**Kick-off: clip-on gas regulator for LPG cylinders**

Caravan, boat and barbecue owners change cylinders themselves, often in the dark and without tools. We need a low-pressure regulator that clips on the cylinder valve and feeds the appliance hose. Plan for 300,000 a year.

**Fixed interfaces**
- Cylinder: G.56 click-on valve with a 35 mm collar. Its locking groove is centred 9.5 mm below the collar's shoulder, and its rubber ring seals in a 25 mm bore. Pushing its central pin down opens it. Its seat is 4.3 mm across and its closing spring gives about 8 N.
- Hose: male G1/4 left-hand with a 60° inner cone. Hoses have a 6.3 or 8 mm bore and are up to 1.5 m long.

**Gas**
- Propane or butane at 0.3 to 16 bar, up to 1.5 kg/h.
- Outlet 25 to 35 mbar while gas is drawn, and at most 40 mbar with the appliance shut.
- Outlet below 150 mbar if the pressure control sticks open.
- A weeping cylinder valve can put 16 bar on the inlet side, which must hold it.
- If the hose is torn off, the gas must stop by itself. The user resets it with at most 20 N.

**Handling**
- Fitted and removed by hand, with at most 40 N.
- An on/off control on the unit closes the cylinder valve. It must survive 1.5 N·m if it turns.
- The unit must stay on the cylinder while switched on, even if someone pulls the release with 150 N.

**Surroundings**
- −20 to +50 °C, outdoors, salt air, ten years of daily use.
- Gas lockers leave 110 × 100 mm in plan and 100 mm in height. Mass at most 600 g.
- EN 16129 applies.

Processes and suppliers are open.

## Design

## What the gas and the user demand

Three cases set the sizes.

- **Opening a full cylinder.** 16 bar on the valve's 4.3 mm seat is 1.6 × 14.5 = 23 N. With the 8 N closing spring, its pin needs 31 N.
- **A nearly empty cylinder.** At 0.3 bar, 1.5 kg/h of propane needs about 1.7 mm² (0.7 × 1.7 mm² × 2.3 kg/m³ × 155 m/s = 1.5 kg/h).
- **A weeping cylinder valve.** 16 bar on the 25 mm seal bore lifts the unit with 1.6 × 491 = 785 N.

## Where to drop 16 bar to 30 mbar

| Question | Option | Result |
|---|---|---|
| Stages | One | The orifice needs 1.7 mm² for gas plus 2.5 mm² for an excess-flow needle. From 0.3 to 16 bar its load changes by 6.7 N. Through a 2.5:1 lever and 1,590 mm² of diaphragm, that shifts the outlet 17 mbar. The band is 10. Rejected |
| | **Two** | The second stage sees an estimated 0.3 to 1.4 bar, which shifts the outlet about 2 mbar |
| First-stage valve | Own seat | Full cylinder pressure always stands in the socket: 785 N on the lock. Rejected |
| | **The cylinder's own valve** | At 1.4 bar the gas puts 69 N on the lock; 785 N is left as the fault case |
| Excess-flow valve | In the outlet | A 2 mbar loss on a 5.5 mm bore gives 0.005 N to work with. Rejected |
| | **Under the orifice** | 0.3 bar on 3 mm gives 0.2 N |
| Grip | Three balls | 262 N each in the fault case. Rejected |
| | **Six balls** | 131 N each |

The stages stack on the valve's axis, with the outlet and knob at the side.

## Holding on, and refusing to let go

Six 5 mm balls stand 1.25 mm into the 35.3 mm socket. A sprung ring backs them. Lifting it 6 mm brings a wider bore behind the balls, and the valve pushes them out. The ring's spring gives 18 N at rest and 26 N lifted (1.4 N/mm × 12.8 and 18.8 mm).

A skirt behind the knob lies 0.4 mm over the ring's edge. Its gap faces the ring only at OFF, so at ON the ring can rise only 0.4 mm there.

## The first stage borrows the cylinder's valve

A brass stem pushes the valve's pin. The load spring (1.2 mm wire, 9.5 N/mm) gives 32 N with the stem fully down and 59 N with it up. Gas under a small diaphragm lifts the stem until the valve throttles.

The knob turns an eccentric with 1.5 mm throw under the cup nut's flange and lifts the stem 2.8 mm clear. At OFF it stands 10° past top centre, so the spring holds it on its stop.

If the cylinder valve weeps, 16 bar lifts the diaphragm with about 1.6 × 243 = 390 N. 0.3 mm above its OFF position the nut meets the partition's roof, which carries the load. A 16 mm steel plate backs the rubber and leaves a ring about 1.6 mm wide unbacked.

## Thirty millibar from a soft spring

The diaphragm's effective area is an estimated 1,590 mm², the disc inside its fold (π × 22.5²). At work the main spring gives 3.4 N; the rubber's fold, the moving weight and the pad add an estimated 1.4 N. Together, 4.8 N / 1,590 mm² = 30 mbar. Counted to the fold's crown, the area is π × 24.7² = 1,917 mm² and the same force gives only 25 mbar. The area must be measured and the main spring matched to it.

The lever's arms are 14.3 and 5.7 mm, a ratio of 2.5. Holding 1.4 bar on the 3 mm orifice takes 1.0 N, or 2.5 mbar at the diaphragm. Half the area would need 5 mbar. One turn of the M24 × 1 adjuster changes the outlet by 0.37 N / 1,590 mm² = 2.3 mbar.

## Two failures that must end safely

**Control stuck open.** A relief spring clamps the diaphragm to the post's flange with 13 N. With about 1 N of fold and weight, it opens near 90 mbar. Gas leaves through 14 mm² between the post's ribs, then through the cover's eight vents, 16 mm² in all.

**Hose torn off.** The pad normally holds a sprung needle down. When outlet pressure collapses, the post drops, the pad rises about 0.2 mm clear of the needle, and the needle's seal shuts the orifice from below. The reset button slides under a 31° cone: 5 mm of push raises the post 2.9 mm, and the pad opens the needle again.

## Pieces and processes at 300,000 a year

| Pieces | Material | Process and what it asks |
|---|---|---|
| Body, cover | Zinc | Die cast, machined, painted. Draft, side slides, machining stock on the socket and seal bores, upright lips to close over neighbours |
| Partition, lever, post, cup nut | Zinc | Die cast, tumbled. Flat parting, cored holes |
| Locking ring, button | Acetal | Injection moulded. Even walls |
| Adjuster | Acetal | Moulded, then threaded |
| Knob, dot / cap | ASA / ABS | Moulded. Gates away from seating faces |
| Outlet, shaft, stem, seat, needle | Brass C360 | Turned from bar; shaft also milled |
| Filter | Brass C260 | Perforated and blanked |
| Both diaphragms, valve pad, needle seal | NBR | Compression moulded |
| Stem plate, diaphragm plate, lift cup | Steel DC01 | Blanked, the last two also dished; zinc plated |
| Load spring | Spring steel | Coiled, phosphated |
| Other five springs | Stainless 304 | Coiled, closed ends |
| Label | PET film | Die cut |

The gas passage from first to second stage is 2.8 mm, drilled 35° off the axis through the socket's mouth. It needs a slim, long drill.

**Bought:** six stainless balls, snap ring, two 5 × 1.2 O-rings for the shaft and one 10.5 × 1.2 for the outlet, stop pin, shaft clip, pivot pin. Both O-ring sizes have 0.95 mm of radial room, a 21% squeeze.

## Building from the inside out

1. Drop in filter and needle with its spring; press in the seat.
2. Screw the first stage together, lay it in, add load spring and partition, and stake.
3. Hold the stem up, insert the greased shaft and press in its stop pin.
4. Lay in the lever and stake the ears over its pin. In relief the pin is pulled up with 11 × 3.5 = 39 N.
5. Rivet diaphragm, plate, relief spring and lift cup on the post. Hook the post into the lever by a quarter turn.
6. Seat the cover, roll the rim, snap in the button.
7. Fit balls, ring spring, ring and snap ring; then outlet, knob and dot.
8. Add main spring and adjuster, set the pressure, close with cap and label.

## Check against the brief

- **Cylinder and hose interfaces:** drawn to the given sizes; to be tested on real valves. The load spring has only 1 N over the 31 N at full stroke, and the diaphragm takes a share, so the pin's force must be measured. If the spring falls short, it must be made stronger.
- **1.5 kg/h at 0.3 bar:** to be tested. The orifice leaves 4.5 mm² round the needle.
- **25 to 35 mbar, 40 shut:** to be tested. Estimates are 28 to 31, and 35 shut; with 1,917 mm² the 28 becomes 23, a miss until the main spring is changed. Behind a weeping cylinder valve the 40 mbar is missed: 16 bar on the 3 mm orifice is 11.3 N, which adds 11.3 / 2.5 / 1,590 mm² = 28 mbar and takes the shut outlet to about 60. Does the buyer accept that in this fault, when a stuck control may give up to 150? If not, the pad must be balanced against its inlet pressure.
- **Below 150 mbar with the control stuck:** to be tested. Four vents partly behind the adjuster would give an estimated 135, but 148 with the adjuster at its lowest, which is almost no margin. So the cover has eight, and they reach no higher than the adjuster's edge at its lowest setting; a test with the pad held open must show that they are enough.
- **16 bar at the inlet:** to be tested on the socket, lock and small diaphragm. The diaphragm is plain rubber and may need fabric.
- **Torn hose:** missed for a 6.3 mm hose of 1.5 m. It draws an estimated 4.0 kg/h, and the shut-off may need 4.4. The needle's seal must sit closer under the orifice, so that this hose trips it with margin. Flow tests must set the gap: it also throttles the 1.5 kg/h at 0.3 bar, and the gas passage may have to grow.
- **Reset at most 20 N:** to be tested; about 10 N estimated. The price is a 5 mm stroke.
- **Fitting at most 40 N:** to be tested. The ring's spring takes 26 N at full lift; the friction of the valve's rubber ring comes on top when the unit is pushed on or pulled off.
- **Closing the cylinder valve:** to be tested on a real valve. OFF raises the stem 2.8 mm.
- **1.5 N·m on the control:** to be tested. The plastic knob relies on the shaft's knurl as well as its flat. The knurl isn't drawn in the model yet, and its size must be worked out.
- **Stays on at 150 N:** to be tested. The knob holds one side of the ring; the far side can tip about 2 mm. A locking band that starts 2 mm below the balls' centres would have nothing left, so it starts 3 mm below. That costs 1 mm more lift and 1.4 N, and the ring's top edge is cut down under the outlet, which it would otherwise meet. A pull test must show that the last millimetre is enough.
- **Temperature, salt air, ten years:** to be tested. The eccentric depends on its grease, and the filter's 0.7 mm holes stop only coarse dirt. The snap ring that keeps the locking ring on is zinc-plated and open to the salt; it must become stainless unless a salt test clears it.
- **Room:** met, about 97 × 85 mm in plan and 91 mm high, where 110 × 100 and 100 mm are free.
- **Mass:** met, about 500 g of the 600 allowed.
- **300,000 a year:** not shown. Tool cavities and cycle times must be worked out with suppliers.
- **EN 16129:** to be tested, the excess-flow limits above all.

The model that follows has neither the closer needle seal nor a balanced pad. Its release waits for the seal, for the buyer's answer and for every test above.

design.py (build123d, millimetres) builds the pieces and their assembly, and ends with product, the parts list, where each made piece names the folder of its shop programs. Its other words: bodies: what moves as one, the first standing still; joins: how the copies of a body hold; joints: a tree, each at 0 in the pose drawn; holds_by: the pair that keeps a setting, or hand, or load; flexible: thin and springy; stops: copies that meet at the end of a range; couples: gears, screws, belts and cables; followers: pushed along until they touch; springs: their two ends; order: each copy with the way it comes from, and how far; show: about six seconds of the product at work; bends: pressed aside as the other moves; yearly: how many are made in a year; spec: the ratings, loads, sizes and flows of such a product; turn: leaves its place by turning. Part 1 of 2:

FILE: design.py
"""Clip-on two-stage LPG regulator, 30 mbar, 1.5 kg/h, with relief valve and excess-flow shut-off."""
from math import asin, cos, degrees, radians, sin, sqrt, tan

from build123d import *

DRAFT, WALL, BLEND = 1, 2, 0.6
# Socket for the G.56 35 mm click-on cylinder valve
MOUTH_Z, SHOULDER_Z, SEAL_Z = 0.5, 20, 26
SOCKET_BORE, SOCKET_D, SEAL_BORE, STOCK = 35.3, 42, 25, 0.35
BALLS, BALL_D, BALL_Z, BALL_R, BALL_HOLE, BALL_LIP = 6, 5, 10.5, 18.9, 5.1, 4.7
SNAP_GROOVE, SNAP_W, SNAP_T, SNAP_D, SNAP_Z = 40.5, 1.6, 1.5, 45.1, 2.7  # snap ring SW 42 and its groove
# Body
BODY_R, BODY_Z, DECK_Z = 26, 29, 31
RIM_R, RIM_Z, RIM_PARTING, RIM_TOP, RIM_BLANK = 33, 66, 67, 71.3, 72
OUTLET_Z, OUTLET_FACE = 45, 33
OUTLET_PAD_W, OUTLET_PAD_Z, OUTLET_PAD_EDGE, OUTLET_PAD_CROWN, OUTLET_PAD_CORNER, PAD_ROOT = 18, 37.4, 29.6, 31.9, 8, 20
LAND_D, LAND_L = 16.5, 3.6  # the seat of the outlet's hexagon
GATE_AT, GATE_Z, GATE_W, GATE_T = 33.1, 67.3, 9, 2.4  # the stub where the gate is trimmed off
KNOB_ANGLE, KNOB_Z, KNOB_PAD_W, KNOB_FACE = 54, 44.5, 18.6, 26.5
BOSS_ROOT, OUTLET_BOSS, OUTLET_BOSS_W, SHAFT_BOSS, SHAFT_BOSS_W, BEARING_AT = 24.3, 20.5, 16, 21.3, 11, 15.8  # inner bosses
# Locking ring
RING_R, RING_TOP, FLANGE_R, FLANGE_Z, FLANGE_TOP, SKIRT_R = 29, 30, 37, 6.9, 9.3, 26.7
BULGE_R, BULGE_AT, RISE_FROM, RISE_ANGLE = 12, 22, 16, 16  # the top edge rises toward the knob, and clears the outlet at full lift
RIB_R, RELEASE_R, CAM_LAND, CAM_RAMP, BALL_SLACK, LIFT = 21.2, 23.2, 3, 2, 0.15, 6
GUIDE_TOP, KEY_W, KEYWAY_Z, KEY_DRAFT, KNOB_GAP = 22.5, 2.6, 13, 0.6, 0.4  # the ring's long guide and its six keys
# Knob
KNOB_R, KNOB_BACK, KNOB_PLATE, KNOB_FRONT = 14, 30, 34.5, 36.3
WING_HALF, WING_ENDS, WING_MID, WING_CREST, WING_H, WING_DRAFT = 16.4, (1.6, 3.8), 3.2, (-7.5, 5.7), 10.7, 6
DOT_D, DOT_T, DOT_AT = 6, 0.8, 6.2
DOT_GATE_HOLE = 2.5  # in the pocket's floor, for the vestige of the dot's gate
PLATE_ARC, HOLLOW_AT, HOLLOW_DEPTH = 115, (-8.7, 2.75), 8
# Eccentric shaft
SHAFT_BORE, SHAFT_D, SHAFT_FROM, SHAFT_TO, STUB_D, STUB_L, STUB_FLAT = 7, 6.95, 6.4, 35.2, 6, 6, 1.6
CRANK_D, CRANK_L, CRANK_LEAD, THROW, PAST_CENTRE = 3.5, 3.4, 0.4, 1.5, 10
GROOVES, GROOVE_D, GROOVE_W = (22.6, 25), 5.1, 1.6  # for O-rings 5 x 1.2
STOP_D, STOP_L, STOP_OUT, STOP_AT = 2.5, 8, 3.3, 19.8
CLIP_GROOVE, CLIP_W, CLIP_D, CLIP_T = 5, 0.75, 11, 0.7  # DIN 6799 5: it bears on the body when the knob is pushed
CRANK = (THROW * sin(radians(PAST_CENTRE)), THROW * cos(radians(PAST_CENTRE)))
# First stage
STAGE_Z, STAGE_R, CHAMBER_R, STAGE_T, SQUEEZE, FOOT_R, FOOT_T, FOOT_FLAT, LIP_T = 35, 11.6, 9.5, 1, 0.2, 12.5, 2, 11.85, 1.2
STAGE_BEAD_W, STAGE_BEAD_T, STAGE_MIDDLE_T, STAGE_FLAT_R = 1.1, 2, 1.6, 7  # bead and middle are squeezed 0.4
STEM_D, STEM_BORE, STEM_TIP, COLLAR_D, COLLAR_T, COLLAR_TOP, STEM_STROKE, STEM_RISE = 4, 4.1, 24, 10, 1.5, 36.1, 2.8, 0.3
STEM_HUB_D, STEM_PLATE_D, STEM_PLATE_T, STEM_PLATE_HOLE, NUT_R, NUT_FLOOR, NUT_FLANGE_R, NUT_AF = 5.5, 16, 1, 5.6, 5.8, 5.5, 9, 13
PORTS, PORT_D, PORT_R, PORT_ANGLE, STEM_GUIDE_Z, ROOF_Z = 3, 2.5, 7, 30, 27.5, 55.7
LIP_FROM, LIP_ARC, SHAFT_BORE_END = 125, 290, 14
PASSAGE_D, PASSAGE_L, PASSAGE_ANGLE, PASSAGE_Y = 2.8, 14.5, 35, 10.7  # drilled through the socket's mouth, square to the cone over the seal bore
PASSAGE_SLOPE = tan(radians(PASSAGE_ANGLE))
PASSAGE_FROM = (0, PASSAGE_Y, BODY_Z - (PASSAGE_Y - CHAMBER_R) * PASSAGE_SLOPE)
PASSAGE_WAY = (0, sin(radians(PASSAGE_ANGLE)), cos(radians(PASSAGE_ANGLE)))
FOOT_Z = STAGE_Z + STAGE_T - SQUEEZE
STEM_PLATE_Z = COLLAR_TOP + STAGE_MIDDLE_T - 2 * SQUEEZE
NUT_Z = STEM_PLATE_Z + STEM_PLATE_T
NUT_H = KNOB_Z + CRANK[1] + CRANK_D / 2 - NUT_Z
# Second stage and excess-flow shut-off
PIVOT_Y, PIVOT_Z, PIVOT_D, PIVOT_L, LEVER_W, LEVER_T, TIP_D, TINE_GAP = 14.3, 62.5, 2, 12, 5.6, 3, 2.8, 3.2
BRACKET_T, BRACKET_L, BRACKET_PITCH, BLOCK_Y = 2.3, 5.1, 8.3, 12.3
EAR_CAST, EAR_STAKED, EAR_PAST = 4.7, 3, 0.5  # from the pivot's centre: height as cast and as staked, and reach past it
ORIFICE_Y, ORIFICE_D, BLOCK_W, BLOCK_TOP, FILTER_Z = 20, 3, 11, 57, 44.5  # passes 1.7 kg/h from 0.3 bar
SEAT_BORE, SEAT_DEPTH, SEAT_D, SEAT_L, SEAT_ROOM, SEAT_LEAD, SEAT_COLLAR, WELL_Z = 7, 10, 7.04, 8.5, 5.5, 0.3, 7.6, 32
PAD_D, PAD_T, STUD_D, STUD_HEAD, FILTER_D, FILTER_T, FILTER_HOLE, FILTER_PITCH = 5.4, 1.5, 2.4, 3.1, 6.2, 0.3, 0.7, 1.15
NEEDLE_D, NEEDLE_NECK, NEEDLE_HEAD, NEEDLE_SEAL_T, NEEDLE_SEAL_CONE = 1.8, 1.3, 3.9, 1.2, 20
NEEDLE_SQUARE, NEEDLE_GUIDE_D, NEEDLE_BODY_L, NEEDLE_TAIL_D, NEEDLE_TAIL_L = 4, 5.3, 6.5, 2.6, 2.6
NEEDLE_STROKE, POST_STROKE = 0.95, 3.3  # down, the pad is clear of the shut needle; up, the post has room left to press the pad home
SEAT_H = PIVOT_Z - LEVER_T / 2 - PAD_T - BLOCK_TOP
LEVER_TILT = degrees(asin(POST_STROKE / PIVOT_Y))
NEEDLE_Z = BLOCK_TOP - NEEDLE_SEAL_T + (ORIFICE_D - NEEDLE_D) / 2 * tan(radians(NEEDLE_SEAL_CONE))
# Main diaphragm and relief valve
POST_Z, WEB_Z, BEAD_R, BEAD_D, BEAD_GROOVE_W, BEAD_GROOVE_H = 66.5, 67.9, 29.5, 2, 2.3, 1.6  # the bead is squeezed 20% and fills 85% of its groove
DIAPHRAGM_T = 0.8
FOLD_W, FOLD_H, FOLD_BEND = 4.4, 4, 1
PLATE_R, PLATE_T, POST_HOLE, POST_FLANGE_R, POST_FLANGE_T, RIVET_D, RELIEF_LIFT = 22, 0.6, 6.8, 5, 1.5, 3.6, 0.6
POST_D, POST_RIB_W, POST_RIB_R, LUG_W, LUG_R = 3.9, 1.3, 3.2, 1.9, 2.4  # 14 mm2 for the relief gas between the ribs
POST_BAR_W, POST_BAR_T, POST_NECK, HOOK_H = 6.2, 2.5, 1.9, TIP_D + 0.2
CUP_R, CUP_FLOOR_R, CUP_T, CUP_HOLE, CUP_SLOPE = 11, 4.6, 0.8, 3.7, 31
GUIDE_D, GUIDE_L, PILOT_D, PILOT_TOP, PILOT_HOLE = 2, 7, 2.5, 84.7, 2.8
PLATE_Z = POST_Z + DIAPHRAGM_T
# Cover
COVER_R, CONE_R, CONE_Z, TOWER_R, TOWER_Z, TOP_Z = 31.5, 29.5, 72.2, 14.2, 81.5, 91
STEP_ARC, VENT_DEPTH = 24, 1.2
VENTS, VENT_D, VENT_L, VENT_Z, VENT_PITCH = 8, 1.6, 4, 82.7, 15  # for the relief gas, in the tower's back under the adjuster's lowest setting
COVER_Z = WEB_Z + DIAPHRAGM_T  # the cover seats on a metal shoulder outside the bead
COVER_EDGE = [(COVER_R, 69.3), (30.3, 70.2)]  # bevel under the rolled rim
CAP_D, CAP_Z, CAP_H, LABEL_D, LABEL_T, VENT_W = 25.2, 89, 1.5, 24.8, 0.2, 3
CAP_FLAT = 11.9  # keeps the vestige of the cap's gate off the cover
ADJUSTER_D, ADJUSTER_TOP, ADJUSTER_H, ADJUSTER_WEB, TAP_DEPTH = 24, 87.5, 3, 1.6, 13  # M24 x 1
ADJUSTER_L, HUB_R, HUB_WALL, KEY_HOLE, KEY_R = 5.5, 3.5, 1.5, 2, 7.7
# Reset button
BUTTON_Z, BUTTON_D, BUTTON_FLAT, BUTTON_FRONT, HOOD_R, HOOD_FRONT = 80.1, 10.3, 4.4, 27, 6.8, 22.3
BUTTON_STROKE, BUTTON_WALL, BUTTON_PLAY, BUTTON_SPRING_UP = 5, 1.5, 0.12, 1.3
RESET_LIFT, RESET_OPENING = 2.9, 0.8  # of post and needle, with about 10 N on the button
WELL_AT, CATCH_AT, LEDGE_AT, NOSE_AT = 14.5, 13.3, 11.75, 10.7  # from the middle
NOSE_R, FORK_W, FORK_T, PRONG_W, BARB = 0.6, 5, 2.5, 1.4, 0.65
FORK_ROOT, FORK_FOOT = HOOD_FRONT - BUTTON_FRONT - 0.5, 0.15 - BUTTON_FLAT
CUP_Z = 73.6  # the cup's cone lies just over the button's nose
# Outlet: G1/4 left-hand male with a 60 degree cone
G14_D, G14_PITCH, G14_L, OUTLET_BORE, CONE_D = 13.157, 25.4 / 19, 10, 7, 10
HEX_AF, HEX_L, HEX_TURN, NECK_AT, OUTLET_L = 18, 13, 6, 14.8, 26.6
SPIGOT_D, SPIGOT_L, SPIGOT_BORE, BORE_STEP = 12, 13, 5.5, 4  # M12 x 1 left-hand, so that the hose nut tightens it
RELIEF_D, RELIEF_W, GLAND_D, LEAD_IN = 10.6, 2, 12.5, 0.25  # for an O-ring 10.5 x 1.2
# Springs: wire, outside, active coils, free length, fitted length
SPRINGS = {
    # 3.4 N at work; with 0.9 N of the fold and 0.5 N of weight and pad, on 1590 mm2: 30 mbar, 28 at full flow, 31 as the pad shuts
    "Main spring": (0.55, 8.4, 4.5, 18.1, ADJUSTER_TOP - ADJUSTER_WEB - CUP_Z - CUP_T),
    "Relief spring": (0.8, 8.5, 2.5, 9.8, CUP_Z - PLATE_Z - PLATE_T),  # 13 N: lifts at about 90 mbar
    "Needle spring": (0.25, 3.4, 6, 6.2, NEEDLE_Z - NEEDLE_BODY_L - FILTER_Z - FILTER_T),
    "Button spring": (0.35, 4.6, 8, 16, BUTTON_FRONT - BUTTON_WALL - WELL_AT),
    "Load spring": (1.2, 9.1, 4.5, 16.1, ROOF_Z - WALL - NUT_Z - NUT_FLOOR),  # 32 to 59 N: opens the cylinder valve against 16 bar
    "Ring spring": (2.5, 52, 2, 32.5, BODY_Z - FLANGE_TOP),  # 18 to 26 N
}
# Side axes: local z points outward from the middle, local y up (down at the vents)
OUTLET = Plane(origin=(0, 0, OUTLET_Z), x_dir=(1, 0, 0), z_dir=(0, -1, 0))
BUTTON = Plane(origin=(0, 0, BUTTON_Z), x_dir=(1, 0, 0), z_dir=(0, -1, 0))
KNOB = Plane(Pos(0, 0, KNOB_Z) * Rot(0, 0, KNOB_ANGLE) * Rot(90, 0, 0))
BALL_AXES = [Plane(Pos(0, 0, BALL_Z) * Rot(0, 0, 360 * k / BALLS) * Rot(90, 0, 0)) for k in range(BALLS)]
VENT_MOUTHS = [Plane(Pos(0, 0, VENT_Z) * Rot(0, 0, VENT_PITCH * (k - (VENTS - 1) / 2)) * Rot(-90, 0, 0)).offset(TOWER_R) for k in range(VENTS)]
BALL_SEAT = BALL_R - sqrt(BALL_D**2 - BALL_LIP**2) / 2
BALL_DRILLS = [(BALL_HOLE, SOCKET_D / 2 - BALL_SEAT - (BALL_HOLE - BALL_LIP) / 2 / tan(radians(59))), (BALL_LIP, 4.5)]
UP = (Align.CENTER, Align.CENTER, Align.MIN)
DOWN = (Align.CENTER, Align.CENTER, Align.MAX)


def outline(*corners, on=Plane.XZ):
    """A sketch through corners (u, v), or (u, v, radius) where they are rounded."""
    with BuildSketch(on) as sketch:
        Polygon(*[c[:2] for c in corners], align=None)
        for u, v, radius in [c for c in corners if len(c) == 3]:
            fillet(sketch.vertices().sort_by_distance((u, v, 0))[0], radius)
    return sketch.sketch


def band(corners, bend, thickness):
    """The section of a sheet about a middle line with rounded bends."""
    with BuildSketch(Plane.XZ) as sketch:
        with BuildLine():
            FilletPolyline(*corners, radius=bend)
        trace(line_width=thickness)
    return sketch.sketch


def patch(z, width, start, end, angle=0, radius=0.8):
    """A rounded rectangle in plan, from start to end along a radius at an angle from the outlet."""
    with BuildSketch(Plane(Pos(0, 0, z) * Rot(0, 0, angle))) as sketch:
        with Locations((0, -(start + end) / 2)):
            RectangleRounded(width, end - start, radius)
    return sketch.sketch


def d_section(d, flat):
    """A circle with a flat below its centre."""
    with BuildSketch() as sketch:
        Circle(d / 2)
        split(bisect_by=Plane.ZX.offset(-flat))
    return sketch.sketch


def washer(d, hole, thickness):
    with BuildPart() as disc:
        Cylinder(d / 2, thickness, align=UP)
        Hole(hole / 2)
    return disc.part


def drafted(sketch, height, angle=DRAFT):
    """A sketch in plan, drawn up or down; its sides lean in by the angle."""
    neutral = Plane(sketch.faces()[0].center(), z_dir=(0, 0, height))
    with BuildPart() as prism:
        extrude(sketch, amount=height, dir=(0, 0, 1))
        draft(prism.faces().filter_by(Plane.XY, reverse=True), neutral, angle)
    return prism.part


def drilled(d, depth, on):
    """The room that a 118 degree drill leaves, from the plane into its -z."""
    tip = d / 2 / tan(radians(59))
    with BuildPart() as hole:
        revolve(outline((0, 1), (d / 2, 1), (d / 2, -depth), (0, -depth - tip)), Axis.Z)
    return hole.part.moved(on.location)


def side_hole(tip, z, d):
    """A cored hole along -y, from its narrow end outward."""
    with BuildPart() as pin:
        with Locations(Plane.XZ.offset(tip) * Pos(0, z)):
            Cone(d / 2, d / 2 + 1, 40, align=UP)
    return pin.part


def bead_groove(r, width, height, ridge_z, seat_z):
    """Corners of the groove for a diaphragm's bead, from the ridge inside it to the metal seat outside."""
    inner, outer, floor = r - width / 2, r + width / 2, seat_z - height
    return (inner - 0.03, ridge_z, 0.2), (inner + 0.03, floor, 0.3), (outer - 0.04, floor, 0.3), (outer + 0.04, seat_z)


OUTLET_HOLE = (OUTLET_BOSS - 1.5, OUTLET_Z, SPIGOT_D - 2.2)
SHAFT_WINDOW = (CHAMBER_R - 2, KNOB_Z - FOOT_Z, SHAFT_D + 1.7)

def body_casting(closed=True):
    """The body before machining. Its lips stand upright until they are closed over cover, partition and pivot pin."""
    socket_r, bore_r, seal_r = SOCKET_D / 2, SOCKET_BORE / 2 - STOCK, SEAL_BORE / 2 - STOCK
    recess_r, lip_z, lip_r = FOOT_R + 0.1, FOOT_Z + FOOT_T, COVER_R + 0.15
    root_z = RIM_PARTING + 0.5
    guide_top = COLLAR_TOP - COLLAR_T - STEM_STROKE
    cone_w = seal_r - 0.15 - CHAMBER_R
    with BuildPart() as outlet_pad:
        with BuildSketch(Plane.XY.offset(RIM_Z + 0.5), mode=Mode.PRIVATE) as plan:
            with BuildLine():
                half = OUTLET_PAD_W / 2
                sides = Polyline((-half, -OUTLET_PAD_EDGE), (-half, -PAD_ROOT), (half, -PAD_ROOT), (half, -OUTLET_PAD_EDGE))
                ThreePointArc(sides @ 1, (0, -OUTLET_PAD_CROWN), sides @ 0)
            make_face()
        add(drafted(plan.sketch, OUTLET_PAD_Z - RIM_Z - 0.5))
        fillet(outlet_pad.faces().sort_by(Axis.Z)[0].edges().filter_by(Axis.Y), OUTLET_PAD_CORNER)
        fillet(outlet_pad.faces().sort_by(Axis.Y)[0].edges().filter_by_position(Axis.Z, 0, RIM_Z), 0.4)
    with BuildPart() as body:
        revolve(outline((0, STEM_GUIDE_Z), (3.5, STEM_GUIDE_Z), (4, BODY_Z), (CHAMBER_R, BODY_Z), (CHAMBER_R + cone_w, BODY_Z - cone_w * PASSAGE_SLOPE, 0.3),
                        (seal_r, SHOULDER_Z - STOCK), (14.1, SHOULDER_Z - STOCK), (14.35, BODY_Z, 0.5), (bore_r - 0.55, BODY_Z, 0.5), (bore_r, MOUTH_Z),
                        (socket_r - 0.15, MOUTH_Z, 0.4), (socket_r + 0.15, BODY_Z, 0.8), (BODY_R - 0.3, BODY_Z, 0.4), (BODY_R + 0.1, 64.4, 1),
                        (RIM_R - 0.6, RIM_Z, 0.8), (RIM_R, RIM_PARTING), (RIM_R, root_z), (RIM_R - 0.5, COVER_Z), (0, COVER_Z)), Axis.Z)
        add(outlet_pad)
        fillet(body.edges(Select.NEW).filter_by_position(Axis.Z, 0, RIM_Z - 6), BLEND)
        add(drafted(patch(RIM_Z, KNOB_PAD_W, PAD_ROOT, KNOB_FACE + 0.1, KNOB_ANGLE), BODY_Z - RIM_Z, 0.6))
        fillet(body.edges(Select.NEW).sort_by(SortBy.LENGTH)[-2:], BLEND)
        with PolarLocations(0, BALLS):  # keys that hold the ring against turning and stop its lift
            add(drafted(patch(BODY_Z, KEY_W, socket_r - 1, RELEASE_R, radius=0.4), KEYWAY_Z + LIFT - BODY_Z, KEY_DRAFT).rotate(Axis.Z, 90))
        with Locations(OUTLET.offset(OUTLET_FACE)):
            Cone(LAND_D / 2 + 0.15, LAND_D / 2, LAND_L, align=DOWN)
        with Locations((0, GATE_AT, GATE_Z)):
            Box(GATE_W, 1.3, GATE_T, align=(Align.CENTER, Align.MAX, Align.CENTER))
        # Low-pressure room, with the bosses, the stop rib and the valve block
        revolve(outline((0, guide_top), (4.3, guide_top), (4.5, DECK_Z), (CHAMBER_R - 0.2, DECK_Z, 0.5), (CHAMBER_R, STAGE_Z, 0.5),
                        *bead_groove(STAGE_R - STAGE_BEAD_W / 2, STAGE_BEAD_W + 0.4, STAGE_BEAD_T - 2 * SQUEEZE, STAGE_Z, FOOT_Z),
                        (recess_r - 0.05, FOOT_Z), (recess_r, lip_z), (recess_r + LIP_T, lip_z), (recess_r + LIP_T + 0.3, DECK_Z, 0.5), (BODY_R - 2.5, DECK_Z, 1),
                        (BODY_R - 1.8, 65.3, 2), (BEAD_R - 2, WEB_Z, 0.5), *bead_groove(BEAD_R, BEAD_GROOVE_W, BEAD_GROOVE_H, WEB_Z, COVER_Z), (0, COVER_Z)), Axis.Z, mode=Mode.SUBTRACT)
        outlet_top, shaft_top = OUTLET_Z + OUTLET_BOSS_W / 2, KNOB_Z + SHAFT_BOSS_W / 2 + 0.3
        add(drafted(patch(outlet_top, SPIGOT_D, PAD_ROOT, OUTLET_PAD_EDGE - 2.3, radius=2), 16, -1.5), mode=Mode.SUBTRACT)
        add(drafted(patch(outlet_top, OUTLET_BOSS_W, OUTLET_BOSS, BOSS_ROOT, radius=1.8), DECK_Z - 0.5 - outlet_top, -0.9))
        for top, width, start, end, angle in ((BLOCK_TOP, BLOCK_W, BLOCK_Y, BOSS_ROOT, 180), (shaft_top, SHAFT_BOSS_W, SHAFT_BOSS + 0.1, BOSS_ROOT, KNOB_ANGLE),
                                              (shaft_top, SHAFT_BOSS_W, BEARING_AT, BEARING_AT + WALL, KNOB_ANGLE)):
            add(drafted(patch(top, width, start, end, angle, 0.4), DECK_Z - 0.5 - top, -0.9))
        rib = patch(shaft_top, 3, BEARING_AT + 1, SHAFT_BOSS + 1, KNOB_ANGLE, 0.4).translate(KNOB.x_dir * (STOP_D / 2 + 1.65))
        add(drafted(rib, DECK_Z - 0.5 - shaft_top, -0.7))
        # Cored holes for gas ports, outlet and needle
        with Locations((0, 0, BODY_Z)), PolarLocations(PORT_R, PORTS, start_angle=PORT_ANGLE):
            Cone(PORT_D / 2, PORT_D / 2 + 0.15, DECK_Z - BODY_Z, align=UP, mode=Mode.SUBTRACT)
        add(side_hole(*OUTLET_HOLE), mode=Mode.SUBTRACT)
        well = outline((0, WELL_Z), (FILTER_D / 2 - 0.75, WELL_Z), (FILTER_D / 2 - 0.4, FILTER_Z), (FILTER_D / 2 + 0.05, FILTER_Z), (SEAT_BORE / 2 - 0.2, BLOCK_TOP), (0, BLOCK_TOP))
        revolve(well.translate((0, ORIFICE_Y, 0)), Axis((0, ORIFICE_Y, 0), (0, 0, 1)), mode=Mode.SUBTRACT)
        # Cradles of the pivot pin; the lever pulls it up, so their thick outer ears are staked over it
        with BuildSketch(Plane.XY.offset(BLOCK_TOP)):
            with Locations((0, BLOCK_Y)), GridLocations(BRACKET_PITCH, 0, 2, 1):
                RectangleRounded(BRACKET_T, BRACKET_L, 0.4, align=(Align.CENTER, Align.MIN))
        extrude(amount=PIVOT_Z - BLOCK_TOP + (EAR_STAKED if closed else EAR_CAST), taper=DRAFT)
        with BuildSketch(Plane.YZ):
            with Locations((PIVOT_Y, PIVOT_Z)):
                Circle(PIVOT_D / 2)
                ear = -EAR_PAST if closed else PIVOT_D / 2
                Polygon((-PIVOT_D, 0), (ear, 0), (ear + EAR_CAST * tan(radians(DRAFT)), EAR_CAST), (-PIVOT_D, EAR_CAST), align=None)
        extrude(amount=BLOCK_W / 2, both=True, mode=Mode.SUBTRACT)
        # Lips
        if closed:
            rim = outline((lip_r, root_z), (RIM_R, root_z), (RIM_R, RIM_TOP, 3.1), (CONE_R + 0.3, RIM_TOP), (CONE_R + 0.3, COVER_EDGE[1][1]), *COVER_EDGE[::-1], (lip_r, COVER_Z + 0.4))
            lip = outline((recess_r - 1.2, lip_z), (recess_r + LIP_T, lip_z), (recess_r + LIP_T, lip_z + LIP_T, 1), (recess_r - 1.2, lip_z + LIP_T))
        else:
            rim = outline((lip_r, root_z), (RIM_R, root_z), (RIM_R - 0.08, RIM_BLANK), (lip_r + 0.16, RIM_BLANK), (lip_r, COVER_Z))
            lip = outline((recess_r, lip_z), (recess_r + LIP_T, lip_z), (recess_r + LIP_T - 0.05, lip_z + 2.2), (recess_r + 0.05, lip_z + 2.2))
        revolve(rim, Axis.Z)
        revolve(lip.rotate(Axis.Z, LIP_FROM), Axis.Z, LIP_ARC)
    return body.part


SOCKET_PROFILE = [(SOCKET_BORE / 2 + 0.7, MOUTH_Z), (SOCKET_BORE / 2, MOUTH_Z + 0.7), (SOCKET_BORE / 2, SHOULDER_Z), (SEAL_BORE / 2 + 0.6, SHOULDER_Z),
                  (SEAL_BORE / 2, SHOULDER_Z + 1.4), (SEAL_BORE / 2, SEAL_Z), (SEAL_BORE / 2 - 1, SEAL_Z + 1)]


def make_body(closed=True):
    casting = body_casting(closed)
    with BuildPart() as body:
        add(casting)
        revolve(outline((0, MOUTH_Z), *SOCKET_PROFILE, (0, SEAL_Z + 1)), Axis.Z, mode=Mode.SUBTRACT)
        with Locations((0, 0, SNAP_Z)):
            add(washer(SNAP_D, SNAP_GROOVE, SNAP_W), mode=Mode.SUBTRACT)
        for d, depth in BALL_DRILLS:  # narrowed ball holes
            add([drilled(d, depth, axis.offset(SOCKET_D / 2)) for axis in BALL_AXES], mode=Mode.SUBTRACT)
        with Locations((0, 0, BODY_Z)):  # stem guide
            Cylinder(STEM_BORE / 2, 8, mode=Mode.SUBTRACT)
        add(drilled(PASSAGE_D, PASSAGE_L, Plane(PASSAGE_FROM, z_dir=-Vector(PASSAGE_WAY))), mode=Mode.SUBTRACT)
        add(drilled(SEAT_BORE, SEAT_DEPTH, Plane((0, ORIFICE_Y, BLOCK_TOP))), mode=Mode.SUBTRACT)
        with Locations(KNOB.offset(SHAFT_BORE_END)):
            Cylinder(SHAFT_BORE / 2, KNOB_FACE, align=UP, mode=Mode.SUBTRACT)
        with Locations(OUTLET.offset(OUTLET_FACE)):
            Cylinder(SPIGOT_D / 2, SPIGOT_L + 2, align=DOWN, mode=Mode.SUBTRACT)
        add(drilled(GLAND_D, RELIEF_W, OUTLET.offset(OUTLET_FACE)), mode=Mode.SUBTRACT)
        for mouth, d in ((OUTLET.offset(OUTLET_FACE), GLAND_D), (KNOB.offset(KNOB_FACE), SHAFT_BORE)):  # lead-ins for the O-rings
            with Locations(mouth):
                Cone(d / 2 - LEAD_IN, d / 2 + LEAD_IN, 2 * LEAD_IN, align=DOWN, mode=Mode.SUBTRACT)
    return body.part


def button_well():
    """The apron under the button; behind it the well and the slot for the fork."""
    with BuildPart() as well:
        add(drafted(d_section(BUTTON_D + 2 * BUTTON_PLAY, BUTTON_FLAT + BUTTON_PLAY), WELL_AT - HOOD_FRONT))
        add(drafted(patch(0, 2 * HOOD_R - 2, -HOOD_R + 1, BUTTON_FLAT + 0.4, radius=0.3), 26, -1))
        with Locations((0, FORK_FOOT - 0.1, WELL_AT - HOOD_FRONT)):
            Box(FORK_W + 0.3, FORK_T + 0.3, WELL_AT - LEDGE_AT + 0.5, align=(Align.CENTER, Align.MIN, Align.MAX))
    return well.part.moved(BUTTON.offset(HOOD_FRONT).location)


def make_cover(tapped=True):
    core_r = ADJUSTER_D / 2 - 0.7
    with BuildPart() as cover:
        revolve(outline((0, COVER_Z), (COVER_R, COVER_Z), *COVER_EDGE, (CONE_R + 0.05, COVER_EDGE[1][1]), (CONE_R, CONE_Z, 0.5),
                        (TOWER_R + 0.1, TOWER_Z, 0.8), (TOWER_R - 0.1, TOP_Z, 0.6), (0, TOP_Z)), Axis.Z)
        with BuildSketch(BUTTON.offset(HOOD_FRONT)):
            with BuildLine():
                flank = PolarLine((HOOD_R, 0), 7, -88)
                hood = ThreePointArc((HOOD_R, 0), (0, HOOD_R), (-HOOD_R, 0))
                Polyline(hood @ 1, (-(flank @ 1).X, (flank @ 1).Y), flank @ 1)
            make_face()
        extrude(amount=-12)
        front = cover.faces().filter_by(Plane.XZ).sort_by(Axis.Y)[0]
        fillet(front.edges().filter_by(lambda e: e.center().Z > TOWER_Z - 4), 0.5)
        fillet(cover.edges().filter_by(GeomType.LINE, reverse=True).filter_by(GeomType.CIRCLE, reverse=True).filter_by_position(Axis.Y, 1 - HOOD_FRONT, 0), BLEND)
        revolve(outline((0, COVER_Z), (CONE_R - 1.3, COVER_Z), (CONE_R - 1.5, CONE_Z - 1.1, 1), (core_r + 0.15, TOWER_Z - 0.3), (core_r - 0.1, CAP_Z),
                        (CAP_D / 2, CAP_Z), (CAP_D / 2 + 0.07, TOP_Z), (0, TOP_Z)), Axis.Z, mode=Mode.SUBTRACT)
        # Floor and catch wall of the button's well, and the ledge that carries its nose
        floor = BUTTON_Z - BUTTON_FLAT - 1.5
        add(drafted(patch(floor, 2 * HOOD_R - 1, CATCH_AT + 0.13, HOOD_FRONT - 0.3), TOWER_Z - 0.5 - floor, -1.5))
        add(drafted(patch(floor, 2 * HOOD_R - 1.4, HOOD_FRONT - WALL, HOOD_FRONT + 1.1), 0.9, -1.5))
        add(drafted(patch(floor, FORK_W - 0.2, LEDGE_AT, WELL_AT, radius=0.4), TOWER_Z - floor, -1))
        add(button_well(), mode=Mode.SUBTRACT)
        with Locations((0, -TOWER_R, TOP_Z)):  # vent notch
            Box(VENT_W, 5, 2 * VENT_DEPTH, mode=Mode.SUBTRACT)
        step = outline((CONE_R - 0.3, RIM_TOP), (CONE_R + 1, RIM_TOP), (CONE_R + 1, CONE_Z + 2), (CONE_R - 0.6, CONE_Z + 2))
        revolve(step.rotate(Axis.Z, -90 - STEP_ARC / 2), Axis.Z, STEP_ARC, mode=Mode.SUBTRACT)  # step in the edge under the button
        if tapped:
            add([drilled(VENT_D, VENT_L, mouth) for mouth in VENT_MOUTHS], mode=Mode.SUBTRACT)
            with Locations((0, 0, TOP_Z)):
                Cylinder(ADJUSTER_D / 2, TAP_DEPTH, align=DOWN, mode=Mode.SUBTRACT)
    return cover.part


def fork_room():
    """The room beside and between the fork's prongs, open to the button's flat side; the groove in the head is the cover's vent."""
    top, nose = FORK_FOOT + FORK_T, NOSE_AT - NOSE_R - BUTTON_FRONT
    with BuildPart() as room:
        extrude(outline((-20, FORK_ROOT), (top, FORK_ROOT), (top, nose + 5.5), (FORK_FOOT + 2 * NOSE_R - 0.1, nose, NOSE_R), (FORK_FOOT, nose), (FORK_FOOT, nose - 1), (-20, nose - 1),
                        on=Plane.YZ), amount=BUTTON_D, both=True)
        with Locations((0, top, FORK_ROOT)):
            Box(FORK_W - 2 * PRONG_W, 20, -FORK_ROOT - BUTTON_WALL, align=(Align.CENTER, Align.MAX, Align.MIN))
    return room.part


def make_button():
    length, nose, catch = BUTTON_FRONT - WELL_AT - BUTTON_STROKE, NOSE_AT - NOSE_R - BUTTON_FRONT, CATCH_AT - BUTTON_FRONT
    half, root, room = FORK_W / 2, FORK_ROOT, fork_room()
    prong = outline((half - PRONG_W, root), (half, root), (half, catch), (half + BARB, catch), (half + BARB, catch - 0.4), (half - 0.3, nose), (half - PRONG_W, nose),
                    on=Plane.XZ.offset(-FORK_FOOT))
    with BuildPart() as fork:  # barbed, with round noses that push under the lift cup's cone
        extrude([prong.face(), prong.mirror(Plane.YZ).face()], amount=FORK_T, dir=(0, 1, 0))
        add(room, mode=Mode.INTERSECT)
    with BuildPart() as button:
        add(drafted(d_section(BUTTON_D, BUTTON_FLAT), -length))
        fillet(button.faces().sort_by(Axis.Z)[-1].edges(), BLEND)
        with Locations((0, BUTTON_SPRING_UP, -BUTTON_WALL)):  # spring pocket
            Cone(2.55, 2.45, length, align=DOWN, mode=Mode.SUBTRACT)
        add(room, mode=Mode.SUBTRACT)
        add(fork)
    return button.part


def sleeve(radius, bulge):
    """The ring in plan, with its bulge under the knob."""
    with BuildSketch(Plane.XY.offset(FLANGE_TOP).rotated((0, 0, KNOB_ANGLE))) as sketch:
        Circle(radius)
        with Locations((0, -BULGE_AT)):
            Circle(bulge)
        offset(amount=2)
        offset(amount=-2)
    return sketch.sketch


def make_ring():
    cam_r, land_z, rest_z = BALL_R + BALL_D / 2 + BALL_SLACK, BALL_Z - CAM_LAND, SNAP_Z + SNAP_T
    with BuildPart() as ring:
        add(drafted(sleeve(RING_R + 0.15, BULGE_R), RING_TOP, 0.7))
        add(drafted(sleeve(RING_R - 2.15, BULGE_R - 2), RING_TOP, -0.6), mode=Mode.SUBTRACT)
        top = outline((40, RING_TOP), (-RISE_FROM, RING_TOP, 20), (-RISE_FROM - 30, RING_TOP + 30 * tan(radians(RISE_ANGLE))), (-40, 50), (40, 50), on=Plane.YZ)
        extrude(top.rotate(Axis.Z, KNOB_ANGLE), amount=FLANGE_R, both=True, mode=Mode.SUBTRACT)
        seat_r, front = KNOB_R + KNOB_GAP, BULGE_AT + BULGE_R  # seat of the knob's interlock skirt, with a lead-in for its plate
        add(revolve(outline((0, 20), (seat_r, 20), (seat_r, front - 0.8), (seat_r + 0.8, front), (0, front)), Axis.Z, mode=Mode.PRIVATE).moved(KNOB.location), mode=Mode.SUBTRACT)
        # Flange; inside it the release room, the ramp, and the locking band that runs on up as the guide
        revolve(outline((RELEASE_R + 0.1, 0), (SKIRT_R - 0.1, 0, 0.5), (SKIRT_R + 0.1, FLANGE_Z, 0.5), (FLANGE_R - 0.1, FLANGE_Z, 0.6), (FLANGE_R, FLANGE_Z + 1),
                        (FLANGE_R - 0.1, FLANGE_TOP, 1), (RELEASE_R + 0.1, FLANGE_TOP), (RELEASE_R - 0.05, GUIDE_TOP), (cam_r + 0.15, GUIDE_TOP), (cam_r, land_z), (RELEASE_R, land_z - CAM_RAMP)), Axis.Z)
        # Between the balls: feet that rest on the snap ring, pads that run on the socket, and keyways
        foot = outline((RIB_R + 0.05, rest_z), (RELEASE_R + 1, rest_z), (RELEASE_R + 1, land_z), (RIB_R, land_z))
        pad = outline((RIB_R, land_z), (cam_r + 0.5, land_z), (cam_r + 0.5, GUIDE_TOP), (RIB_R + 0.13, GUIDE_TOP))
        keyway = drafted(patch(KEYWAY_Z, KEY_W + 0.1, RIB_R - 1, RELEASE_R + 1, 90, 0.4), GUIDE_TOP - KEYWAY_Z + 1, -KEY_DRAFT)
        for angle in range(0, 360, 360 // BALLS):
            extrude(foot.rotate(Axis.Z, angle), amount=1, both=True)
            extrude(pad.rotate(Axis.Z, angle), amount=KEY_W / 2 + WALL, both=True)
            add(keyway.rotate(Axis.Z, angle), mode=Mode.SUBTRACT)
    return ring.part

def make_knob():
    back, hub, end = KNOB_PLATE - KNOB_FRONT, KNOB_FACE + CLIP_W + 0.3 - KNOB_FRONT, WING_HALF + 1.5
    with BuildSketch(Plane.XY.offset(back)) as wing:
        with BuildLine():
            for way in (1, -1):
                crest = ThreePointArc(*[(way * x, way * y) for x, y in ((-end, WING_ENDS[0]), WING_CREST, (0, WING_MID))])
                trough = TangentArc(crest @ 1, (way * end, way * WING_ENDS[1]), tangent=crest % 1)
                Line(trough @ 1, -(crest @ 0))
        make_face()
    with BuildSketch(Plane.XY.offset(back)) as plate:
        with BuildLine():
            for way in (1, -1):
                rim = CenterArc((0, 0), KNOB_R, 90 + way * 90, -PLATE_ARC)
                TangentArc(rim @ 1, (way * WING_HALF, way * 1.5), tangent=rim % 1)
                Line((way * WING_HALF, way * 1.5), (way * KNOB_R, 0))
        make_face()
    with BuildSketch(Plane.XY.offset(back)) as hollows:
        SlotOverall(5, 2.2, rotation=-37)
        with PolarLocations(0, 2), Locations(HOLLOW_AT):
            SlotOverall(6.6, 2.4, rotation=4)
    with BuildPart() as grip:
        add(drafted(wing.sketch, WING_H - back, WING_DRAFT))
        with Locations((0, 0, back)):
            Cone(WING_HALF + 0.1, WING_HALF - 0.4, WING_H - back, align=UP, mode=Mode.INTERSECT)
        fillet(grip.edges().filter_by_position(Axis.Z, 0, WING_H + 1), 0.9)
    with BuildPart() as knob:
        add(drafted(plate.sketch, -back, 2))
        fillet(knob.edges().group_by(Axis.Z)[-1], 0.3)
        add(grip)
        # The skirt is open toward the ring at OFF only; its ends are chamfered
        revolve(outline((KNOB_R, back), (KNOB_R - 1.7, back), (KNOB_R - 1.6, KNOB_BACK - KNOB_FRONT), (KNOB_R - 0.1, KNOB_BACK - KNOB_FRONT)), Axis.Z)
        side = [(KNOB_R - 2.4, -KNOB_R / 2), (KNOB_R + 0.5, -2), (KNOB_R + 0.5, -KNOB_R - 1)]
        add(drafted(outline(*[(-x, y) for x, y in side], *side[::-1], on=Plane.XY.offset(back)), KNOB_BACK - KNOB_PLATE, -2), mode=Mode.SUBTRACT)
        # Hub with a D-shaped seat, and hollows behind the wing
        seat = SHAFT_TO - STUB_L - KNOB_FRONT
        revolve(outline((0, back), (STUB_D / 2 + WALL, back), (STUB_D / 2 + WALL - 0.15, hub), (SHAFT_D / 2 + 0.25, hub), (SHAFT_D / 2 + 0.2, seat), (0, seat)), Axis.Z)
        add(Pos(0, 0, seat) * drafted(d_section(STUB_D + 0.04, STUB_FLAT + 0.04), STUB_L, 0.55).rotate(Axis.Z, 180), mode=Mode.SUBTRACT)
        add([drafted(hollow, HOLLOW_DEPTH, 3.5) for hollow in hollows.sketch.faces()], mode=Mode.SUBTRACT)
        with Locations((-DOT_AT, -DOT_AT)):
            Cylinder(DOT_D / 2 + 0.05, DOT_T, align=DOWN, mode=Mode.SUBTRACT)
            Cylinder(DOT_GATE_HOLE / 2, -back, align=DOWN, mode=Mode.SUBTRACT)
        with Locations((DOT_AT, DOT_AT)):  # raised ring that marks OFF
            add(washer(DOT_D + 0.4, DOT_D - 1.2, 0.2))
    return knob.part


def make_dot():
    with BuildPart() as dot:
        revolve(outline((0, 0), (DOT_D / 2, 0), (DOT_D / 2, DOT_T + 0.4, 0.2), (DOT_D / 2 - 0.6, DOT_T + 0.4), (DOT_D / 2 - 0.8, DOT_T + 0.25), (0, DOT_T + 0.25)), Axis.Z)
    return dot.part


HEX_R = HEX_AF / sqrt(3) + 0.1
SPIGOT_PROFILE = [(SPIGOT_D / 2 - 0.8, -SPIGOT_L), (SPIGOT_D / 2, 0.8 - SPIGOT_L), (SPIGOT_D / 2, 0), (HEX_AF / 2, 0), (HEX_R, 0.7)]
NIPPLE_PROFILE = [(G14_D / 2 - 0.9, OUTLET_L), (G14_D / 2, OUTLET_L - 0.9), (G14_D / 2, NECK_AT), (HEX_R, HEX_L)]


def make_outlet():
    cone = (CONE_D - OUTLET_BORE) / 2 / tan(radians(30))
    with BuildPart() as outlet:
        revolve(outline((SPIGOT_BORE / 2, -SPIGOT_L), *SPIGOT_PROFILE, *NIPPLE_PROFILE[::-1], (CONE_D / 2, OUTLET_L), (OUTLET_BORE / 2, OUTLET_L - cone), (SPIGOT_BORE / 2, OUTLET_L - cone)), Axis.Z)
        with BuildSketch():
            RegularPolygon(HEX_AF / 2, 6, major_radius=False)
        extrude(amount=OUTLET_L, both=True, mode=Mode.INTERSECT)
        add(drilled(OUTLET_BORE, OUTLET_L - BORE_STEP, Plane.XY.offset(OUTLET_L)), mode=Mode.SUBTRACT)
        revolve(outline((RELIEF_D / 2, 0), (SPIGOT_D, 0), (SPIGOT_D, -RELIEF_W), (RELIEF_D / 2, -RELIEF_W)), Axis.Z, mode=Mode.SUBTRACT)
    return outlet.part


SHAFT_L = SHAFT_TO - SHAFT_FROM
SHAFT_PROFILE = [(STUB_D / 2 - 0.4, SHAFT_L), (STUB_D / 2, SHAFT_L - 0.8), (STUB_D / 2, SHAFT_L - STUB_L), (SHAFT_D / 2, SHAFT_L - STUB_L - 0.5), (SHAFT_D / 2, CRANK_L)]


def make_shaft():  # eccentric, journals and O-rings get silicone grease for LPG; the stub has a flat for the knob
    with BuildPart() as shaft:
        revolve(outline((0, SHAFT_L), *SHAFT_PROFILE, (0, CRANK_L)), Axis.Z)
        with Locations(CRANK):
            Cylinder(CRANK_D / 2, CRANK_L, align=UP)
        chamfer(shaft.edges().sort_by(Axis.Z)[0], CRANK_LEAD)
        with BuildSketch(Plane.XZ):
            with Locations(*[(GROOVE_D / 2, at - SHAFT_FROM) for at in GROOVES]):
                Rectangle(2, GROOVE_W, align=(Align.MIN, Align.CENTER))
            with Locations((CLIP_GROOVE / 2, KNOB_FACE - SHAFT_FROM)):
                Rectangle(2, CLIP_W, align=Align.MIN)
        revolve(axis=Axis.Z, mode=Mode.SUBTRACT)
        with Locations((0, STUB_FLAT, SHAFT_L)):
            Box(SHAFT_D, SHAFT_D, STUB_L, align=(Align.CENTER, Align.MIN, Align.MAX), mode=Mode.SUBTRACT)
        with Locations(Plane.XZ * Pos(0, STOP_AT - SHAFT_FROM)):
            Cylinder(STOP_D / 2 - 0.01, 2 * SHAFT_D, mode=Mode.SUBTRACT)
    return shaft.part


STEM_THREAD, STEM_RELIEF_D, STEM_RELIEF_W = NUT_Z + NUT_FLOOR - COLLAR_TOP, 3, 1  # M4
STEM_HUB = NUT_Z - COLLAR_TOP  # the nut seats here, which sets the squeeze
STEM_PIN = [(STEM_D / 2 - 0.5, STEM_TIP - COLLAR_TOP), (STEM_D / 2, STEM_TIP - COLLAR_TOP + 0.5), (STEM_D / 2, -COLLAR_T), (COLLAR_D / 2, -COLLAR_T)]
STEM_SCREW = [(STEM_D / 2 - 0.5, STEM_THREAD), (STEM_D / 2, STEM_THREAD - 0.5), (STEM_D / 2, STEM_HUB), (STEM_HUB_D / 2, STEM_HUB), (STEM_HUB_D / 2, 0), (COLLAR_D / 2, 0)]


def make_stem():
    with BuildPart() as stem:
        revolve(outline((0, STEM_TIP - COLLAR_TOP), *STEM_PIN, *STEM_SCREW[::-1], (0, STEM_THREAD)), Axis.Z)
        with Locations((0, 0, STEM_HUB)):
            add(washer(COLLAR_D, STEM_RELIEF_D, STEM_RELIEF_W), mode=Mode.SUBTRACT)
    return stem.part


def make_small_diaphragm():
    top = STEM_PLATE_Z + SQUEEZE - STAGE_Z
    rise, low, bead_r, bead_z = top - STAGE_T / 2, top - STAGE_MIDDLE_T, STAGE_R - STAGE_BEAD_W, STAGE_T - STAGE_BEAD_T
    with BuildPart() as diaphragm:
        revolve(band([(STEM_HUB_D / 2, rise), (STAGE_FLAT_R, rise), (CHAMBER_R - 0.5, STAGE_T / 2), (STAGE_R, STAGE_T / 2)], 1.2, STAGE_T), Axis.Z)
        revolve(outline((STEM_HUB_D / 2, low), (COLLAR_D / 2 - 0.3, low), (COLLAR_D / 2 + 0.8, rise), (STEM_HUB_D / 2, rise)), Axis.Z)
        revolve(outline((bead_r, 0), (bead_r, bead_z, 0.5), (STAGE_R, bead_z, 0.5), (STAGE_R, 0)), Axis.Z)
    return diaphragm.part


def make_stem_plate():  # backs the diaphragm if the cylinder's full pressure gets in
    return washer(STEM_PLATE_D, STEM_PLATE_HOLE, STEM_PLATE_T)


def make_cup_nut(hole=STEM_D):  # its hexagon meets the partition's roof if the cylinder's full pressure gets in
    top = ROOF_Z - WALL - STEM_RISE - NUT_Z
    with BuildSketch(Plane.XY.offset(NUT_H + WALL)) as hexagon:
        RegularPolygon(NUT_AF / 2, 6, major_radius=False)
    with BuildPart() as nut:
        revolve(outline((hole / 2, 0), (NUT_R - 0.1, 0, 0.4), (NUT_R + 0.1, NUT_H, 0.25), (NUT_FLANGE_R, NUT_H), (NUT_FLANGE_R, NUT_H + WALL), (hole / 2, NUT_H + WALL)), Axis.Z)
        add(drafted(hexagon.sketch, top - NUT_H - WALL))
        revolve(outline((0, NUT_FLOOR), (NUT_R - 1.1, NUT_FLOOR, 0.3), (NUT_R - 0.8, top), (0, top)), Axis.Z, mode=Mode.SUBTRACT)
    return nut.part


def make_partition():  # a flat on its foot keys it to the valve block
    top, tube_r = ROOF_Z - FOOT_Z, CHAMBER_R + 1.6
    with BuildPart() as partition:
        revolve(outline((CHAMBER_R + 0.1, 0, 0.4), (FOOT_R, 0), (FOOT_R, FOOT_T), (tube_r, FOOT_T), (tube_r - 0.3, top, 1), (GUIDE_D / 2 + 0.1, top),
                        (GUIDE_D / 2 + 0.25, top - GUIDE_L + 1), (3.1, top - GUIDE_L + 1), (3.3, top - WALL), (CHAMBER_R - 0.35, top - WALL, 0.5)), Axis.Z)
        split(bisect_by=Plane.XZ.rotated((0, 0, -KNOB_ANGLE)).offset(-FOOT_FLAT))
        add(side_hole(*SHAFT_WINDOW), mode=Mode.SUBTRACT)
    return partition.part


FILTER_CELLS = [(i, j) for i in range(-2, 3) for j in range(-2, 3) if abs(i + j) <= 2]
FILTER_HOLES = [(FILTER_PITCH * (i + j / 2), FILTER_PITCH * j * sin(radians(60))) for i, j in FILTER_CELLS]


def make_filter():
    with BuildPart() as strainer:
        Cylinder(FILTER_D / 2, FILTER_T, align=UP)
        with Locations(*FILTER_HOLES):
            Hole(FILTER_HOLE / 2)
    return strainer.part


SEAT_MOUTH = [(SEAT_ROOM / 2, SEAT_LEAD / tan(radians(30)) - SEAT_L), (SEAT_ROOM / 2 + SEAT_LEAD, -SEAT_L)]
SEAT_SHANK = [(SEAT_D / 2 - 0.15, -SEAT_L), (SEAT_D / 2, 0.6 - SEAT_L), (SEAT_D / 2, 0), (SEAT_COLLAR / 2, 0), (SEAT_COLLAR / 2, 1)]
SEAT_NOZZLE = [(ORIFICE_D / 2 + 0.35, SEAT_H), (SEAT_ROOM / 2, 1), (SEAT_COLLAR / 2, 1)]


def make_seat():
    with BuildPart() as seat:
        revolve(outline(*SEAT_MOUTH, *SEAT_SHANK, *SEAT_NOZZLE[1::-1], (ORIFICE_D / 2, SEAT_H), (ORIFICE_D / 2, 0), (SEAT_ROOM / 2, 0)), Axis.Z)
    return seat.part


NEEDLE_TIP, NEEDLE_END = BLOCK_TOP + SEAT_H + NEEDLE_STROKE - NEEDLE_Z, -NEEDLE_BODY_L - NEEDLE_TAIL_L
NEEDLE_PROFILE = [(0.3, NEEDLE_TIP), (NEEDLE_D / 2, NEEDLE_TIP - 0.2), (NEEDLE_D / 2, 0), (NEEDLE_HEAD / 2, 0), (NEEDLE_HEAD / 2, -0.5), (NEEDLE_GUIDE_D / 2, -1.3), (NEEDLE_GUIDE_D / 2, -NEEDLE_BODY_L)]


def make_needle():  # the corners of its square body run in the seat, and gas passes the flats
    with BuildPart() as needle:
        revolve(outline((0, NEEDLE_TIP), *NEEDLE_PROFILE, (NEEDLE_TAIL_D / 2, -NEEDLE_BODY_L), (NEEDLE_TAIL_D / 2, NEEDLE_END), (0, NEEDLE_END)), Axis.Z)
        Box(NEEDLE_SQUARE, NEEDLE_SQUARE, -2 * NEEDLE_END, mode=Mode.INTERSECT)
        add(washer(NEEDLE_HEAD, NEEDLE_NECK, NEEDLE_SEAL_T), mode=Mode.SUBTRACT)
    return needle.part


def make_needle_seal():  # its cone shuts on the orifice's edge
    rim = NEEDLE_SEAL_T - (NEEDLE_HEAD - NEEDLE_D) / 2 * tan(radians(NEEDLE_SEAL_CONE))
    with BuildPart() as seal:
        revolve(outline((NEEDLE_NECK / 2, 0), (NEEDLE_HEAD / 2, 0), (NEEDLE_HEAD / 2, rim), (NEEDLE_D / 2, NEEDLE_SEAL_T), (NEEDLE_NECK / 2, NEEDLE_SEAL_T)), Axis.Z)
    return seal.part


def lever_casting():  # level when the pad is shut; its fork takes the post's neck
    arm, half, side = ORIFICE_Y - PIVOT_Y, LEVER_T / 2, LEVER_W / 2
    crotch, thin = 3.5 - PIVOT_Y, 0.75
    with BuildPart() as lever:
        with BuildSketch(Plane.YZ):
            Polygon((-PIVOT_Y, -thin), (crotch, -thin), (0, -half), (2 * arm, -half), (2 * arm, half), (0, half), (crotch, thin), (-PIVOT_Y, thin), align=None)
            Circle(PIVOT_D)
            with Locations((-PIVOT_Y, 0)):
                Circle(TIP_D / 2)
        extrude(amount=LEVER_W, both=True)
        with BuildSketch():
            with Locations((0, arm)):
                Rectangle(LEVER_W, 2 * PIVOT_Y, align=(Align.CENTER, Align.MAX))
                Circle(side)
                Circle(STUD_D / 2, mode=Mode.SUBTRACT)
            with Locations((0, crotch)):
                RectangleRounded(TINE_GAP, PIVOT_Y, 0.4, align=(Align.CENTER, Align.MAX), mode=Mode.SUBTRACT)
        extrude(amount=LEVER_T, both=True, mode=Mode.INTERSECT)
        with Locations((0, arm)):
            Cylinder(STUD_HEAD / 2 + 0.1, LEVER_T, align=UP, mode=Mode.SUBTRACT)
    return lever.part


def make_lever():
    casting = lever_casting()
    with BuildPart() as lever:
        add(casting)
        Cylinder(PIVOT_D / 2 + 0.03, 2 * LEVER_W, rotation=(0, 90, 0), mode=Mode.SUBTRACT)
    return lever.part


def make_pad():  # its head snaps through the lever
    half = LEVER_T / 2
    with BuildPart() as pad:
        revolve(outline((0, -PAD_T), (PAD_D / 2, -PAD_T), (PAD_D / 2, 0), (STUD_D / 2, 0), (STUD_D / 2, half), (STUD_HEAD / 2, half), (STUD_HEAD / 2, half + 0.4),
                        (STUD_D / 2 - 0.2, LEVER_T), (0, LEVER_T)), Axis.Z)
    return pad.part


def hook_room():
    """The notches either side of the post's neck: the lever's tines lie in them after a quarter turn of the post."""
    with BuildPart() as room:
        with Locations((0, -POST_BAR_T, PIVOT_Z - POST_STROKE - POST_Z)), GridLocations(POST_NECK + POST_BAR_W / 2, 0, 2, 1):
            Box(POST_BAR_W / 2, 40, HOOK_H, align=(Align.CENTER, Align.MIN, Align.CENTER))
    return room.part


def make_post(riveted=True):  # guided in partition and adjuster
    shoulder, foot, tip, r, pilot_r = CUP_Z - POST_Z, ROOF_Z - POST_Z, PILOT_TOP - POST_Z, RIVET_D / 2, PILOT_D / 2 + 0.05
    neck = shoulder + CUP_T
    head = [(r, neck), (r + 0.5, neck), (r + 0.5, neck + 0.6, 0.4), (pilot_r, neck + 0.6)] if riveted else [(r, neck + 1.3), (pilot_r, neck + 1.3)]
    with BuildPart() as post:
        revolve(outline((0, -POST_FLANGE_T), (POST_FLANGE_R, -POST_FLANGE_T), (POST_FLANGE_R, 0), (POST_D / 2 + 0.1, 0), (POST_D / 2, shoulder), (r, shoulder),
                        *head, (pilot_r - 0.1, tip, 0.4), (0, tip)), Axis.Z)
        for angle in (0, 90):  # ribs that centre plate and relief spring
            add(drafted(patch(0, POST_RIB_W, -POST_RIB_R, POST_RIB_R, angle, 0.3), shoulder, 0.7))
        add(drafted(patch(-POST_FLANGE_T, POST_BAR_W, -POST_BAR_T / 2, POST_BAR_T / 2, radius=0.6), foot + POST_FLANGE_T))
        with Locations((0, 0, foot)):
            Cone(GUIDE_D / 2 - 0.1, GUIDE_D / 2, GUIDE_L, align=DOWN)
        add(hook_room(), mode=Mode.SUBTRACT)
    return post.part


def make_main_diaphragm():
    low, high, fold = DIAPHRAGM_T / 2, WEB_Z - POST_Z + DIAPHRAGM_T / 2, PLATE_R + 0.5
    with BuildPart() as diaphragm:
        revolve(band([(POST_HOLE / 2, low), (fold, low), (fold + FOLD_W / 2, low + FOLD_H), (fold + FOLD_W, high), (BEAD_R, high)], FOLD_BEND, DIAPHRAGM_T), Axis.Z)
        with Locations((0, 0, WEB_Z - POST_Z)):
            Torus(BEAD_R, BEAD_D / 2)
        with BuildSketch():  # lugs between the post's ribs keep it from turning off the lever
            with PolarLocations(LUG_R, 2, start_angle=45):
                RectangleRounded(2, LUG_W, 0.4, align=(Align.MIN, Align.CENTER))
        extrude(amount=DIAPHRAGM_T)
    return diaphragm.part


PLATE_LINE = [(POST_HOLE / 2, PLATE_T / 2), (PLATE_R - 3.5, PLATE_T / 2), (PLATE_R - 1.8, PLATE_T / 2 + 0.8), (PLATE_R, PLATE_T / 2 + 0.8)]
